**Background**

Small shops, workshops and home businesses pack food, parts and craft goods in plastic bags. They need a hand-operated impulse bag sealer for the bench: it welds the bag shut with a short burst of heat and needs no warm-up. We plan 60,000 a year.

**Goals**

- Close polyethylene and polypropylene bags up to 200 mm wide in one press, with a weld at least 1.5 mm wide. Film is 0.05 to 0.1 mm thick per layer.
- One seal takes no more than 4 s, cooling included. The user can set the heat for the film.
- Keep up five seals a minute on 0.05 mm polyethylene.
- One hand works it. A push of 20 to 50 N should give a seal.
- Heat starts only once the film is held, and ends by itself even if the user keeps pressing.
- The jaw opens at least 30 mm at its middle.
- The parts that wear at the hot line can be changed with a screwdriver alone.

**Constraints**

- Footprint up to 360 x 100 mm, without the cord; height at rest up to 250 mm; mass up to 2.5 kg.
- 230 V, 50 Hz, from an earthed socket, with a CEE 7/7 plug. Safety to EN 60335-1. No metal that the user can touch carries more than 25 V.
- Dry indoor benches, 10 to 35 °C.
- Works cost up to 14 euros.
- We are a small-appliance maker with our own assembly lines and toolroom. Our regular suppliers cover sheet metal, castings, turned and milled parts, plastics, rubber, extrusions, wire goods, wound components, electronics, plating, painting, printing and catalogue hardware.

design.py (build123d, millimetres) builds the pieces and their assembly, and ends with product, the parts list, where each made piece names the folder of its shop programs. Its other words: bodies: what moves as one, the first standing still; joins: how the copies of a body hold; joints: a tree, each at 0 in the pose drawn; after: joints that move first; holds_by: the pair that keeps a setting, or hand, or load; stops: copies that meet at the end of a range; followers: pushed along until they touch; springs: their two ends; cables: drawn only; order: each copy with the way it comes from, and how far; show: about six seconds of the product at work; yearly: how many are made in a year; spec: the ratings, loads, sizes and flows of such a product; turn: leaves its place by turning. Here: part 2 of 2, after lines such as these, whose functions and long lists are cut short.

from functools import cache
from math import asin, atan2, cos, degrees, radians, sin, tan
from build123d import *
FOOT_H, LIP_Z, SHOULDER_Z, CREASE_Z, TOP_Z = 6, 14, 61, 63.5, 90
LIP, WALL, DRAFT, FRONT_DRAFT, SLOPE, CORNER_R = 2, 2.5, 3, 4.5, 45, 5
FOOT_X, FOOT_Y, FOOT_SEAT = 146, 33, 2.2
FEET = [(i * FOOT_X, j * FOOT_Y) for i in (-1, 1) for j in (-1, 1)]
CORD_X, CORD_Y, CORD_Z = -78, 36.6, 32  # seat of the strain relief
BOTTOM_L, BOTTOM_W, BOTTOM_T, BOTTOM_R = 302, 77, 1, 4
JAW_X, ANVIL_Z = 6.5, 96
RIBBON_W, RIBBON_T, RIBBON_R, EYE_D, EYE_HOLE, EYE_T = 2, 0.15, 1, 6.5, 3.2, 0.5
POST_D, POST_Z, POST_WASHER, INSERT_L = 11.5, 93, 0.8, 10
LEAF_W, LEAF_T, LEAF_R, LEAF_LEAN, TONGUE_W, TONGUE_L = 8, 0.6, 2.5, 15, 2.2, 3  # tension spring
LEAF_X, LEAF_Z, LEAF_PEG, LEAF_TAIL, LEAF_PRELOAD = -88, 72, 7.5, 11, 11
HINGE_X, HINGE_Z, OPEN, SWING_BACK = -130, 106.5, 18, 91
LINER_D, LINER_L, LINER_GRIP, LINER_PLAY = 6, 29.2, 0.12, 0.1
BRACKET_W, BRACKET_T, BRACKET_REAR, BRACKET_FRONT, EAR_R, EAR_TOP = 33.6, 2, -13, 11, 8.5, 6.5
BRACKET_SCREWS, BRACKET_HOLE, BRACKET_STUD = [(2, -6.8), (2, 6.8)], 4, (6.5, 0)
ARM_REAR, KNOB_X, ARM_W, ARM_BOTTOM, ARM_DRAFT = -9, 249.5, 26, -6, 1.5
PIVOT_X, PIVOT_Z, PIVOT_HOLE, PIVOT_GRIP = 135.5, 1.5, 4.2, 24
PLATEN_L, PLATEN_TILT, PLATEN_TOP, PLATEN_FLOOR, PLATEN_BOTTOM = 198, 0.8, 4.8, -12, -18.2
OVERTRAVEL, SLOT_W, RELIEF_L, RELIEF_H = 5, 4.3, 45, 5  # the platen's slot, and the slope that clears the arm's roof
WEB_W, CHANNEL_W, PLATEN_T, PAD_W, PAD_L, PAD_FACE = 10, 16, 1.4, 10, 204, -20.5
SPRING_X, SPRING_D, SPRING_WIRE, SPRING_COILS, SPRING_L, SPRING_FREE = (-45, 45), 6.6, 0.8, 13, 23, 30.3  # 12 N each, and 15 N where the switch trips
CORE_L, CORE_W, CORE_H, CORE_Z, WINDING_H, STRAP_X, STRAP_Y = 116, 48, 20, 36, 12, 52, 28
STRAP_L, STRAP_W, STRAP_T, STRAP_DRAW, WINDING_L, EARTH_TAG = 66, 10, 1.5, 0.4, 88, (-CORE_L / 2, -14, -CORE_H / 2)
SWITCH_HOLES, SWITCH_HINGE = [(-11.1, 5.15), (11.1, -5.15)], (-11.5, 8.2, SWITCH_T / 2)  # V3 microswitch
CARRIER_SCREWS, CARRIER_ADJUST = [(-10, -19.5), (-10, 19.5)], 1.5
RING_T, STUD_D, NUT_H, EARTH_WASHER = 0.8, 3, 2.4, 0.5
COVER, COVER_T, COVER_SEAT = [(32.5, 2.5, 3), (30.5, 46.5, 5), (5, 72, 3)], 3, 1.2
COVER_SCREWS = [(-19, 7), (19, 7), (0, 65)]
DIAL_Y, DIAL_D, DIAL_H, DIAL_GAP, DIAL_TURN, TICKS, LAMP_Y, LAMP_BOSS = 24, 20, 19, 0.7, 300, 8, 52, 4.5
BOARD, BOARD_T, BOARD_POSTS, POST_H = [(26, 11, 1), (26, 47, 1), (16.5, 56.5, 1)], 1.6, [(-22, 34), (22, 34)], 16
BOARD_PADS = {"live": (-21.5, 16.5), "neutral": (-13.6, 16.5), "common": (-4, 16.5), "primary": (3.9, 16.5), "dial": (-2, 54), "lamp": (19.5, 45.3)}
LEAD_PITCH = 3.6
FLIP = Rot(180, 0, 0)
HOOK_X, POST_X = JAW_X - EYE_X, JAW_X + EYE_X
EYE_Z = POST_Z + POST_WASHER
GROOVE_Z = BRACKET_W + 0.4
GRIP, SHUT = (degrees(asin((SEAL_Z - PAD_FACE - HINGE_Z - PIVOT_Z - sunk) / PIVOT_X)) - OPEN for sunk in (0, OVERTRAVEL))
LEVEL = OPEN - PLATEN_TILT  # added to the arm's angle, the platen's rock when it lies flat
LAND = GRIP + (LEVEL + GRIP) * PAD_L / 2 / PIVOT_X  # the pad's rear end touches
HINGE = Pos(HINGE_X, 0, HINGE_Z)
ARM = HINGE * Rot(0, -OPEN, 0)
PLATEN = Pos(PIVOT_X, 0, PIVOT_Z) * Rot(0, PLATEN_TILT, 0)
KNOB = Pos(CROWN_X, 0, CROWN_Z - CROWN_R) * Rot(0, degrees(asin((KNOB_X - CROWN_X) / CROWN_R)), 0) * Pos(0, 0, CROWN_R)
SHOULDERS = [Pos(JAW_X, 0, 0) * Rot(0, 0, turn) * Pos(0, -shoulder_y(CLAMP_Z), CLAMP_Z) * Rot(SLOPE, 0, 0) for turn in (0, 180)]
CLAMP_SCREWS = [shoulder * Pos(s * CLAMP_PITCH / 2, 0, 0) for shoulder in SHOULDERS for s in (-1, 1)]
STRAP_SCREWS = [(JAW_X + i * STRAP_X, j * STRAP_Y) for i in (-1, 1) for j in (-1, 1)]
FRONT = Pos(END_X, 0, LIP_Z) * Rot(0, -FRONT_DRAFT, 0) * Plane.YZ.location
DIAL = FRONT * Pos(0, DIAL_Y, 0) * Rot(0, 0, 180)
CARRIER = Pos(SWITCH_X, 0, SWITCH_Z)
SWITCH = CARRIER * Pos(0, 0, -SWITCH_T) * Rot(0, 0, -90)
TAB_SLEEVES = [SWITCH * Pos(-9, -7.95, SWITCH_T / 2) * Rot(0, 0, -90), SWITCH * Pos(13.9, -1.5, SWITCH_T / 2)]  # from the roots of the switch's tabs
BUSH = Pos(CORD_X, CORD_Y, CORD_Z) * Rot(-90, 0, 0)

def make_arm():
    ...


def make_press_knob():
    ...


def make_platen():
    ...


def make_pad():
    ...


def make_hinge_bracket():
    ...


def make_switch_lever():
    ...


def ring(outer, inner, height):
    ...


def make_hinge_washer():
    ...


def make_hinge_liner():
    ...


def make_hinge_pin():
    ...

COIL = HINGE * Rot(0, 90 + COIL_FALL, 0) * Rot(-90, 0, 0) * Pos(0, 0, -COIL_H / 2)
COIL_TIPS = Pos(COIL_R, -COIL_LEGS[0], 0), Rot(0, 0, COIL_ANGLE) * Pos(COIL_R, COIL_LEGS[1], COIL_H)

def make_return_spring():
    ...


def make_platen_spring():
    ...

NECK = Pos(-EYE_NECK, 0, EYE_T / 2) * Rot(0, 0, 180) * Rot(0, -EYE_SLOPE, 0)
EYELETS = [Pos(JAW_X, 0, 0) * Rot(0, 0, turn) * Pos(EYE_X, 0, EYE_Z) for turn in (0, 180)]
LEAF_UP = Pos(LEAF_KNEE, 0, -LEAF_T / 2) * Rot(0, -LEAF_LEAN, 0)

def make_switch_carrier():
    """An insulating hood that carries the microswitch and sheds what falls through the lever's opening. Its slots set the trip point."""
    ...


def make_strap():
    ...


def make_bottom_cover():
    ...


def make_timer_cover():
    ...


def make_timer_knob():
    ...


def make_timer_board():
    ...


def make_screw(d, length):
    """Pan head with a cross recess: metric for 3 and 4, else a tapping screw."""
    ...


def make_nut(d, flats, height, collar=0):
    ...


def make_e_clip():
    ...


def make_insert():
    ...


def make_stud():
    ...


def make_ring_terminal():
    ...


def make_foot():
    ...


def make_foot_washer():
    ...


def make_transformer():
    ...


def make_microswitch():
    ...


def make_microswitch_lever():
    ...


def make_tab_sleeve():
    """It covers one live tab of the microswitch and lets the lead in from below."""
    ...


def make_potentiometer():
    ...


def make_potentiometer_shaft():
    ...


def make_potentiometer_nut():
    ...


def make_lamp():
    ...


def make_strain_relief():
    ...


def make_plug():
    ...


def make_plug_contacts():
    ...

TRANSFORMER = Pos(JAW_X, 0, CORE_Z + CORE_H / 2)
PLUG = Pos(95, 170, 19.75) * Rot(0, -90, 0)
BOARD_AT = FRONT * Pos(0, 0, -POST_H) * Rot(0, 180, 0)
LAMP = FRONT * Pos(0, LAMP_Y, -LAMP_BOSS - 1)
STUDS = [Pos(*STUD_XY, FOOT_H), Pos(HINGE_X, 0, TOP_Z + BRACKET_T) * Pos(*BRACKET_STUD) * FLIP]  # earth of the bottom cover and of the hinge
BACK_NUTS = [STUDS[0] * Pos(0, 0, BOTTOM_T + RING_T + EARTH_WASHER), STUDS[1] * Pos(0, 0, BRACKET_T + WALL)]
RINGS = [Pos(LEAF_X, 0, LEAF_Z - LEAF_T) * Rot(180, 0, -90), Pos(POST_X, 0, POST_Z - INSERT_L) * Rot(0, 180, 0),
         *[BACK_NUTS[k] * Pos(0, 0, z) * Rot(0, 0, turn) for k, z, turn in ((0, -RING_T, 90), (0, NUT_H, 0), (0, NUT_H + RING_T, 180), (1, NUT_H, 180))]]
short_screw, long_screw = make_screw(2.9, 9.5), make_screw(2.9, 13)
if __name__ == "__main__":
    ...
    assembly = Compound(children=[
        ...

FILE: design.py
        *[Pos(x, 0, z) * FLIP * make_insert() for x, z in ((LEAF_X, LEAF_Z), (POST_X, POST_Z - INSERT_L))],  # Insert
        Pos(LEAF_X, 0, LEAF_Z - LEAF_T - RING_T) * FLIP * make_screw(3, 8),  # Rear terminal screw-1

        *[at * make_screw(3, 5) for at in (Pos(POST_X, 0, EYE_Z + EYE_T), RINGS[1] * Pos(0, 0, RING_T))],  # Front terminal screw
        Pos(POST_X, 0, POST_Z) * ring(9, EYE_HOLE, POST_WASHER),  # Terminal washer-1
        *[at * make_ring_terminal() for at in RINGS],  # Ring terminal
        HINGE * make_hinge_bracket(),  # Hinge bracket-1
        *[Pos(HINGE_X + x, y, TOP_Z + BRACKET_T) * make_screw(3.5, 13) for x, y in BRACKET_SCREWS],  # Bracket screw
        HINGE * Rot(90, 0, 0) * Pos(0, 0, -BRACKET_W / 2) * make_hinge_pin(),  # Hinge pin-1
        HINGE * Rot(90, 0, 0) * Pos(0, 0, GROOVE_Z - BRACKET_W / 2) * make_e_clip(),  # E-clip-1
        *[HINGE * Rot(a, 0, 0) * Pos(0, 0, ARM_W / 2 + 0.1) * make_hinge_washer() for a in (90, -90)],  # Hinge washer
        HINGE * Rot(90, 0, 0) * Pos(0, 0, -LINER_L / 2) * make_hinge_liner(),  # Hinge liner-1
        COIL * make_return_spring(),  # Return spring-1
        ARM * make_switch_lever(),  # Switch lever-1
        ARM * make_arm(),  # Arm-1
        ARM * KNOB * make_press_knob(),  # Press knob-1
        ARM * KNOB * Pos(0, 0, -WALL) * FLIP * make_screw(4.2, 16),  # Knob screw-1
        ARM * PLATEN * make_platen(),  # Platen-1
        ARM * PLATEN * make_pad(),  # Pressure pad-1
        *[ARM * PLATEN * Pos(x, 0, PLATEN_FLOOR) * make_platen_spring() for x in SPRING_X],  # Platen spring
        ARM * Pos(PIVOT_X, -PIVOT_GRIP / 2, PIVOT_Z) * Rot(90, 0, 0) * make_screw(4, 30),  # Pivot screw-1
        ARM * Pos(PIVOT_X, PIVOT_GRIP / 2, PIVOT_Z) * Rot(-90, 0, 0) * make_nut(4, 7, 3.2, 1.8),  # Pivot nut-1
        CARRIER * make_switch_carrier(),  # Switch carrier-1
        *[CARRIER * Pos(*p) * FLIP * short_screw for p in CARRIER_SCREWS],  # Carrier screw
        SWITCH * make_microswitch(),  # Microswitch-1
        SWITCH * make_microswitch_lever(),  # Microswitch lever-1
        *[at * make_tab_sleeve() for at in TAB_SLEEVES],  # Tab sleeve
        *[SWITCH * Pos(*p) * FLIP * make_screw(2.9, 16) for p in SWITCH_HOLES],  # Switch screw
        TRANSFORMER * make_transformer(),  # Transformer-1
        *[Pos(JAW_X + s * STRAP_X, 0, CORE_Z - STRAP_T) * make_strap() for s in (-1, 1)],  # Transformer strap
        *[Pos(*p, CORE_Z - STRAP_T) * FLIP * long_screw for p in STRAP_SCREWS],  # Strap screw
        FRONT * make_timer_cover(),  # Timer cover-1
        *[FRONT * Pos(*p, COVER_SEAT) * short_screw for p in COVER_SCREWS],  # Cover screw
        BOARD_AT * make_timer_board(),  # Timer board-1
        *[BOARD_AT * Pos(*p, BOARD_T) * short_screw for p in BOARD_POSTS],  # Board screw
        DIAL * make_potentiometer(),  # Potentiometer-1
        DIAL * make_potentiometer_shaft(),  # Potentiometer shaft-1
        DIAL * Pos(0, 0, COVER_T - 2) * make_potentiometer_nut(),  # Potentiometer nut-1
        DIAL * Pos(0, 0, COVER_T + DIAL_GAP) * make_timer_knob(),  # Timer knob-1
        LAMP * make_lamp(),  # Lamp-1
        BUSH * make_strain_relief(),  # Strain relief-1
        PLUG * make_plug(),  # Plug-1
        PLUG * make_plug_contacts(),  # Plug contacts-1
        Pos(0, 0, FOOT_H) * make_bottom_cover(),  # Bottom cover-1
        *[at * make_stud() for at in STUDS],  # Earth stud
        STUDS[0] * Pos(0, 0, BOTTOM_T) * ring(7, EYE_HOLE, EARTH_WASHER),  # Earth washer-1
        *[at * make_nut(3, 5.5, NUT_H) for at in BACK_NUTS],  # Back nut
        *[at * Pos(0, 0, RING_T) * make_nut(3, 5.5, NUT_H, 1.6) for at in RINGS[-2:]],  # Earth nut
        *[Pos(*p, FOOT_H) * make_foot() for p in FEET],  # Foot
        *[Pos(*p, FOOT_H) * make_foot_washer() for p in FEET],  # Foot washer
        *[Pos(*p, FOOT_H - FOOT_SEAT) * FLIP * long_screw for p in FEET],  # Foot screw
    ])


def at(place, x=0, y=0, z=0):
    return list((place * Pos(x, y, z)).position)


def way(place, x=0, y=0, z=1):
    return [b - a for a, b in zip(at(place), at(place, x, y, z))]


def copies(name, count):
    return [f"{name}-{k + 1}" for k in range(count)]


def put(names, direction, travel=30):
    return {"put": [names] if isinstance(names, str) else names, "from": direction, "travel": travel}


def made(folder, material, finish, **more):
    return {"folder": folder, "material": material, "finish": finish, **more}


def bought(name, material, finish, grams, **more):
    return {"bought": name, "material": material, "finish": finish, "grams": grams, **more}


def wire(colour, d, *stations):
    """A lead through (point, direction) pairs."""
    return {"d": d, "finish": f"{colour} plastic", "through": [["frame", point, direction] for point, direction in stations]}


def pad(name):
    return at(BOARD_AT, *BOARD_PADS[name], BOARD_T + 1)


def barrel(k, sense=-1):
    return at(RINGS[k], 8.5, 0, 2), way(RINGS[k], sense, 0, 0)


def winding(end, y):
    return [JAW_X + end * (STRAP_X - 18), y, CORE_Z - WINDING_H]


def jaw_flat(angle):
    return {"move": {"arm": angle, "platen.turn": LEVEL + angle}, "seconds": 0.3}


CORES = at(BUSH, z=-12)
UP, DOWN, FORE, AFT, NEAR, FAR = [0, 0, 1], [0, 0, -1], [1, 0, 0], [-1, 0, 0], [0, -1, 0], [0, 1, 0]
OUT, IN, ARM_UP, ARM_DOWN = way(FRONT), way(FRONT, z=-1), way(ARM), way(ARM, z=-1)
BLUE, SWITCH_NAME = "#5c9ab2 plastic", "lever microswitch V3, lever 26 mm, normally open with two tabs, 10 A 250 V"
POT_NAME = "rotary potentiometer 16 mm, 100k linear, splined shaft 20, M7, plastic bush and shaft, insulated for 250 V"
PLUG_NAME, FOOT_NAME = "European mains plug CEE 7/7, 10 A, 1.5 m cord 3 x 0.75 mm2", "rubber foot 12 x 6, screw hole M3, 3 kg"
POT_THREAD = {"d": 7, "pitch": 0.75}

product = {
    "name": "Impulse bag sealer",
    "yearly": 60000,
    "pieces": {
        "Body": made("body", "ABS V0", BLUE),
        "Arm": made("arm", "ABS V0", BLUE),
        "Press knob": made("press_knob", "ABS", "#2e2e3a plastic"),
        "Timer cover": made("timer_cover", "ABS V0", "#2e2e3a plastic"),
        "Timer knob": made("timer_knob", "ABS", "#2e2e3a plastic"),
        "Timer board": made("timer_board", "FR4", "green plastic"),
        "Platen": made("platen", "aluminium 6063-T6", "aluminium"),
        "Pressure pad": made("pressure_pad", "silicone", "#e4e4e6 plastic"),
        "Platen spring": made("platen_spring", "spring steel", "blackened steel"),
        "Anvil": made("anvil", "aluminium 6063-T6", "aluminium"),
        "Lower tape": made("lower_tape", "fabric", "#d0d0d6 plastic"),  # PTFE-coated glass cloth with silicone adhesive, good to 260 C
        "Cover cloth": made("cover_cloth", "fabric", "#d0d0d6 plastic"),  # PTFE-coated glass cloth, good to 260 C
        "Heating element": made("heating_element", "stainless steel 304", "stainless steel", flexible=True),
        "Tension spring": made("tension_spring", "phosphor bronze", "tin", flexible=True),
        "Clamp plate": made("clamp_plate", "stainless steel 430", "stainless steel"),
        "Hinge bracket": made("hinge_bracket", "steel DC01", "nickel"),
        "Hinge washer": made("hinge_washer", "steel DC01", "nickel"),
        "Hinge pin": made("hinge_pin", "cold-heading steel C10C", "nickel"),
        "Hinge liner": made("hinge_liner", "brass C260", "brass"),
        "Switch carrier": made("switch_carrier", "ABS V0", "#2e2e3a plastic"),
        "Switch lever": made("switch_lever", "steel DC01", "zinc steel"),
        "Return spring": made("return_spring", "spring steel", "blackened steel"),
        "Transformer strap": made("transformer_strap", "galvanised steel DX51D", "zinc steel"),
        "Bottom cover": made("bottom_cover", "galvanised steel DX51D", "zinc steel"),
        "Label": made("label", "PET", "#d9dae2 plastic"),
        "Transformer": bought("isolating transformer 230 V to 10 V, 160 W short-time, with thermal fuse and an earth tag welded to its core", "steel", "dark grey paint", 900),
        "Microswitch": bought(SWITCH_NAME, "pbt", "black plastic", 6.1),
        "Microswitch lever": bought(SWITCH_NAME, "stainless steel 304", "stainless steel", 0.6),
        "Tab sleeve": bought("soft PVC insulating sleeve for a 4.8 mm tab, lead from the side", "pvc", "black plastic", 0.3),
        "Potentiometer": bought(POT_NAME, "pa6", "black plastic", 3.5, threads=[{"male": True, "from": [0, 0, 1], "to": [0, 0, 7], **POT_THREAD}]),
        "Potentiometer shaft": bought(POT_NAME, "pa6", "black plastic", 0.7),
        "Potentiometer nut": bought(POT_NAME, "nickel brass", "nickel", 0.8, threads=[{"male": False, "from": [0, 0, 2], "to": [0, 0, 4.5], **POT_THREAD}]),
        "Lamp": {"bought": "LED 5", "finish": "red plastic"},
        "Strain relief": bought("strain relief bushing, hole 12 x 10.8, round cord 6.8", "pa6", "black plastic", 1.4),
        "Plug": bought(PLUG_NAME, "pvc", "black plastic", 133),
        "Plug contacts": bought(PLUG_NAME, "brass, nickel plated", "nickel", 7),
        "Ring terminal": bought("uninsulated crimp ring terminal DIN 46234, M3, 2.5 mm2", "copper, tinned", "tin", 0.6),  # earth leads take the 1 mm2 barrel

        "Eyelet": bought("crimp ring tongue M3 for 2 mm heating ribbon, tinned brass", "brass, tinned", "tin", 0.3),
        "Terminal washer": bought("large or penny washer ISO7093 M3, 9 x 0.8, zinc steel", "mild steel", "zinc steel", 0.35),
        "Foot": bought(FOOT_NAME, "rubber", "black rubber", 0.5),
        "Foot washer": bought(FOOT_NAME, "zinc steel", "zinc steel", 0.4),
        "E-clip": {"bought": "DIN6799 4", "finish": "blackened steel"},

        **{name: {"bought": size} for name, size in {
            "Rear terminal screw": "ISO7045 M3x8", "Front terminal screw": "ISO7045 M3x5", "Pivot screw": "ISO7045 M4x30",
            "Clamp screw": "TAPPING 2.9x9.5", "Cover screw": "TAPPING 2.9x9.5", "Board screw": "TAPPING 2.9x9.5", "Strap screw": "TAPPING 2.9x13",
            "Foot screw": "TAPPING 2.9x13", "Switch screw": "TAPPING 2.9x16", "Carrier screw": "TAPPING 2.9x9.5", "Bracket screw": "TAPPING 3.5x13", "Knob screw": "TAPPING 4.2x16",
            "Earth washer": "ISO7089 M3", "Back nut": "ISO4032 M3", "Earth nut": "ISO10511 M3", "Pivot nut": "ISO10511 M4",
            "Insert": "INSERT M3x10", "Earth stud": "STUD M3x12"}.items()},
    },
    "bodies": {
        "frame": ["Body-1"],
        "arm": ["Arm-1", "Hinge liner-1", *copies("Hinge washer", 2), "Press knob-1", "Knob screw-1", "Pivot screw-1", "Pivot nut-1", *copies("Platen spring", 2)],
        "platen": ["Platen-1", "Pressure pad-1"],
        "lever": ["Switch lever-1"],
        "trip": ["Microswitch lever-1"],
        "dial": ["Potentiometer shaft-1", "Timer knob-1"],
    },
    "joins": [
        ["Label-1", "Body-1", "glue"], ["Lower tape-1", "Anvil-1", "glue"], ["Lamp-1", "Timer cover-1", "glue"],
        ["Pressure pad-1", "Platen-1", "press"], ["Timer knob-1", "Potentiometer shaft-1", "press"], ["Hinge liner-1", "Arm-1", "press"],
        *[[eyelet, "Heating element-1", "crimp"] for eyelet in copies("Eyelet", 2)],
        *[[sleeve, "Microswitch-1", "press"] for sleeve in copies("Tab sleeve", 2)],
        ["Strain relief-1", "Body-1", "snap"], ["E-clip-1", "Hinge pin-1", "snap"],
        ["Insert-1", "Body-1", "press"], ["Insert-2", "Body-1", "press"],  # knurled and melted in
        ["Earth stud-1", "Bottom cover-1", "press"], ["Earth stud-2", "Hinge bracket-1", "press"],  # clinched by a flush ribbed head
    ],
    "joints": [
        # the arm rests on the sprung lever, lifts off it by hand, and stays back by its weight past upright
        {"name": "arm", "type": "hinge", "on": "frame", "moves": "arm", "at": at(HINGE), "axis": NEAR, "range": [SHUT, SWING_BACK], "holds_by": "hand",
         "after": {"platen.turn": LEVEL + SHUT}},  # the jaw itself rocks the platen flat
        {"name": "lever", "type": "hinge", "on": "frame", "moves": "lever", "at": at(HINGE), "axis": NEAR, "range": [SHUT - 0.25, 0]},  # the slot stops the arm before the switch bottoms
        {"name": "platen", "type": "turn-slide", "on": "arm", "moves": "platen", "at": at(ARM * PLATEN), "axis": way(ARM * PLATEN), "about": FAR,
         "range": {"slide": [0, OVERTRAVEL], "turn": [0, LEVEL + GRIP]}},
        {"name": "trip", "type": "hinge", "on": "frame", "moves": "trip", "at": at(SWITCH, *SWITCH_HINGE), "axis": DOWN, "range": [0, 6.8]},
        {"name": "timer", "type": "hinge", "on": "frame", "moves": "dial", "at": at(DIAL), "axis": IN, "range": [-DIAL_TURN / 2, DIAL_TURN / 2],
         "holds_by": ["Potentiometer-1", "Potentiometer shaft-1"]},
    ],
    "followers": [
        {"joint": "lever", "between": ["Switch lever-1", "Arm-1"], "toward": 1},
        {"joint": "platen.slide", "between": ["Pressure pad-1", "Cover cloth-1"], "toward": -1},
        {"joint": "trip", "between": ["Microswitch lever-1", "Switch lever-1"], "toward": -1},
    ],
    "stops": [
        {"joint": "arm", "at": SHUT, "between": ["Pressure pad-1", "Cover cloth-1"]},
        {"joint": "arm", "at": SWING_BACK, "between": ["Arm-1", "Body-1"]},  # the heel lies flat on the lug
        {"joint": "lever", "at": 0, "between": ["Switch lever-1", "Body-1"]},
        *[{"joint": "platen.slide", "at": end, "between": ["Platen-1", "Pivot screw-1"]} for end in (0, OVERTRAVEL)],
    ],
    "springs": [
        {"copy": "Return spring-1", "from": ["frame", at(COIL * COIL_TIPS[0])], "to": ["lever", at(COIL * COIL_TIPS[1])]},
        *[{"copy": f"Platen spring-{k + 1}", "from": ["platen", at(ARM * PLATEN, x, 0, PLATEN_FLOOR)], "to": ["arm", at(ARM * PLATEN, x, 0, PLATEN_FLOOR + SPRING_L)]}
         for k, x in enumerate(SPRING_X)],
    ],
    "cables": [
        wire("black", 6.8, (at(PLUG, z=122), AFT), ([CORD_X + 20, 85, 12], AFT), (at(BUSH, z=8), NEAR), (CORES, NEAR)),  # mains cord, 1.5 m long
        wire("brown", 2.2, (CORES, NEAR), ([-110, 18, 36], AFT), (at(SWITCH, -9, -14, 3), UP)),  # live, to the switch
        wire("brown", 2.2, (at(SWITCH, 20, -1.5, 3), DOWN), ([-105, -5, 26], FORE), ([-60, 24, 18], FORE), ([75, 24, 18], FORE), (pad("live"), OUT)),
        wire("blue", 2.2, (CORES, NEAR), ([-55, 20, 21], FORE), ([75, 20, 21], FORE), (pad("neutral"), OUT)),
        wire("green", 2.2, (CORES, NEAR), ([-90, 0, 42], NEAR), ([-96, -20, 26], DOWN), ([-96, 8, 15], FAR), barrel(2)),  # earth, with slack, to its stud
        wire("green", 2.2, barrel(3, 1), ([-58, 4, 18], FAR), ([-68, 4, 30], AFT), ([-68, -14, 22], DOWN), (at(TRANSFORMER * Pos(EARTH_TAG), -0.4, 0, -6), UP)),  # and on to the transformer's core
        wire("green", 2.2, barrel(4, 1), ([-120, 10, 16], FAR), ([-138, 27.5, 55], UP), ([-138, 27, 69], UP), ([-141.5, 14, 78], NEAR), barrel(5)),  # and to the hinge
        *[wire("red", 1.8, (winding(1, y), DOWN), ([60, y, 18], FORE), (pad(name), OUT)) for name, y in (("common", 4), ("primary", -2))],
        wire("white", 3, (winding(1, -9), DOWN), ([65, -12, 18], FORE), ([88, -12, 50], UP), ([105, 0, 82], FORE), barrel(1)),  # secondary
        wire("white", 3, (winding(-1, 8), DOWN), ([-52, 9, 18], AFT), ([-70, 14, 42], UP), ([-82, 20, 63], AFT), barrel(0)),
        *[wire("yellow", 1.2, (at(DIAL, x, -16.5, -3.6), IN), (at(BOARD_AT, BOARD_PADS["dial"][0], BOARD_PADS["dial"][1] - k * LEAD_PITCH), IN)) for k, x in enumerate((-5, 0))],
        *[wire("orange", 1.2, (at(LAMP, x, 0, -4), IN), (at(BOARD_AT, BOARD_PADS["lamp"][0], BOARD_PADS["lamp"][1] - k * LEAD_PITCH), IN)) for k, x in enumerate((1.25, -1.25))],
    ],
    "order": [
        {"put": ["Body-1"]},
        put(copies("Insert", 2), DOWN), put("Anvil-1", UP),
        {"group": "hinge", "steps": [{"put": ["Hinge bracket-1"]}, put("Earth stud-2", UP)]},
        put("@hinge", UP), put(copies("Bracket screw", 2), UP), put("Back nut-2", DOWN), put("Ring terminal-6", DOWN), put("Earth nut-2", DOWN),
        put("Tension spring-1", DOWN, 100), put("Ring terminal-1", DOWN), put("Rear terminal screw-1", DOWN),
        {"group": "switch", "steps": [
            {"put": ["Microswitch-1", "Microswitch lever-1"]}, *[put(f"Tab sleeve-{k + 1}", way(place, 1, 0, 0), 10) for k, place in enumerate(TAB_SLEEVES)],
            put("Switch carrier-1", UP), put(copies("Switch screw", 2), DOWN)]},
        put("@switch", DOWN, 80), put(copies("Carrier screw", 2), DOWN),
        put("Strain relief-1", FAR, 15), put(["Plug-1", "Plug contacts-1"], UP),
        {"group": "element", "steps": [{"put": ["Heating element-1"]}, *[put(f"Eyelet-{k + 1}", way(place * NECK, -1, 0, 0), 10) for k, place in enumerate(EYELETS)]]},
        put("Lower tape-1", UP), put("Terminal washer-1", UP), put("@element", way(LEAF_UP)), put("Front terminal screw-1", UP),
        put("Ring terminal-2", DOWN), put("Front terminal screw-2", DOWN), put("Cover cloth-1", UP),
        *[put(f"Clamp plate-{k + 1}", way(side)) for k, side in enumerate(SHOULDERS)],
        *[put(f"Clamp screw-{k + 1}", way(place)) for k, place in enumerate(CLAMP_SCREWS)],
        put("Transformer-1", DOWN, 70), put(copies("Transformer strap", 2), DOWN, 40), put(copies("Strap screw", 4), DOWN),
        {"group": "arm", "steps": [
            {"put": ["Arm-1"]}, put("Press knob-1", way(ARM * KNOB)), put("Knob screw-1", way(ARM * KNOB, z=-1)),
            put("Switch lever-1", ARM_DOWN), put("Return spring-1", ARM_DOWN, 60), put("Hinge liner-1", FAR), put("Hinge washer-1", NEAR), put("Hinge washer-2", FAR),
            put(copies("Platen spring", 2), ARM_DOWN), put("Platen-1", ARM_DOWN), put("Pivot screw-1", NEAR, 35), put("Pivot nut-1", FAR),
            put("Pressure pad-1", way(ARM * PLATEN, 1, 0, 0), PAD_L)]},
        put("@arm", ARM_UP, 70), put("Hinge pin-1", FAR, 40), put("E-clip-1", FORE, 10),
        {"group": "timer", "steps": [
            {"put": ["Timer cover-1"]}, put(["Potentiometer-1", "Potentiometer shaft-1"], IN), put("Potentiometer nut-1", OUT), put("Timer knob-1", OUT),
            put("Lamp-1", IN), put("Timer board-1", IN), put(copies("Board screw", 2), IN)]},
        put("@timer", OUT, 50), put(copies("Cover screw", 3), OUT),
        {"group": "bottom", "steps": [
            {"put": ["Bottom cover-1"]}, put("Earth stud-1", DOWN), *[put(name, UP) for name in ("Earth washer-1", "Ring terminal-3", "Back nut-1", "Ring terminal-4", "Ring terminal-5", "Earth nut-1")]]},
        put("@bottom", DOWN), *[put([f"Foot-{k}", f"Foot washer-{k}"], DOWN) for k in (1, 2, 3, 4)], put(copies("Foot screw", 4), DOWN), put("Label-1", NEAR),
    ],
    "spec": {
        "size": [325, None, 227], "volts": 230, "watts": 160, "hot": {"Heating element-1": 235, "Eyelet-1": 60, "Eyelet-2": 60},  # at the end of the longest pulse
        "loads": [{"joint": "arm", "newtons": 50}],
    },
    "show": [
        {"move": {"timer": 60}, "seconds": 1}, {"move": {"arm": LAND}, "seconds": 0.6}, jaw_flat(GRIP), jaw_flat(SHUT), {"light": True, "seconds": 1}, {"light": False, "seconds": 0.7},
        jaw_flat(GRIP), {"move": {"arm": LAND, "platen.turn": 0}, "seconds": 0.2}, {"move": {"arm": 45}, "seconds": 1.2}, {"move": {"arm": 0}, "seconds": 0.8},
    ],
}
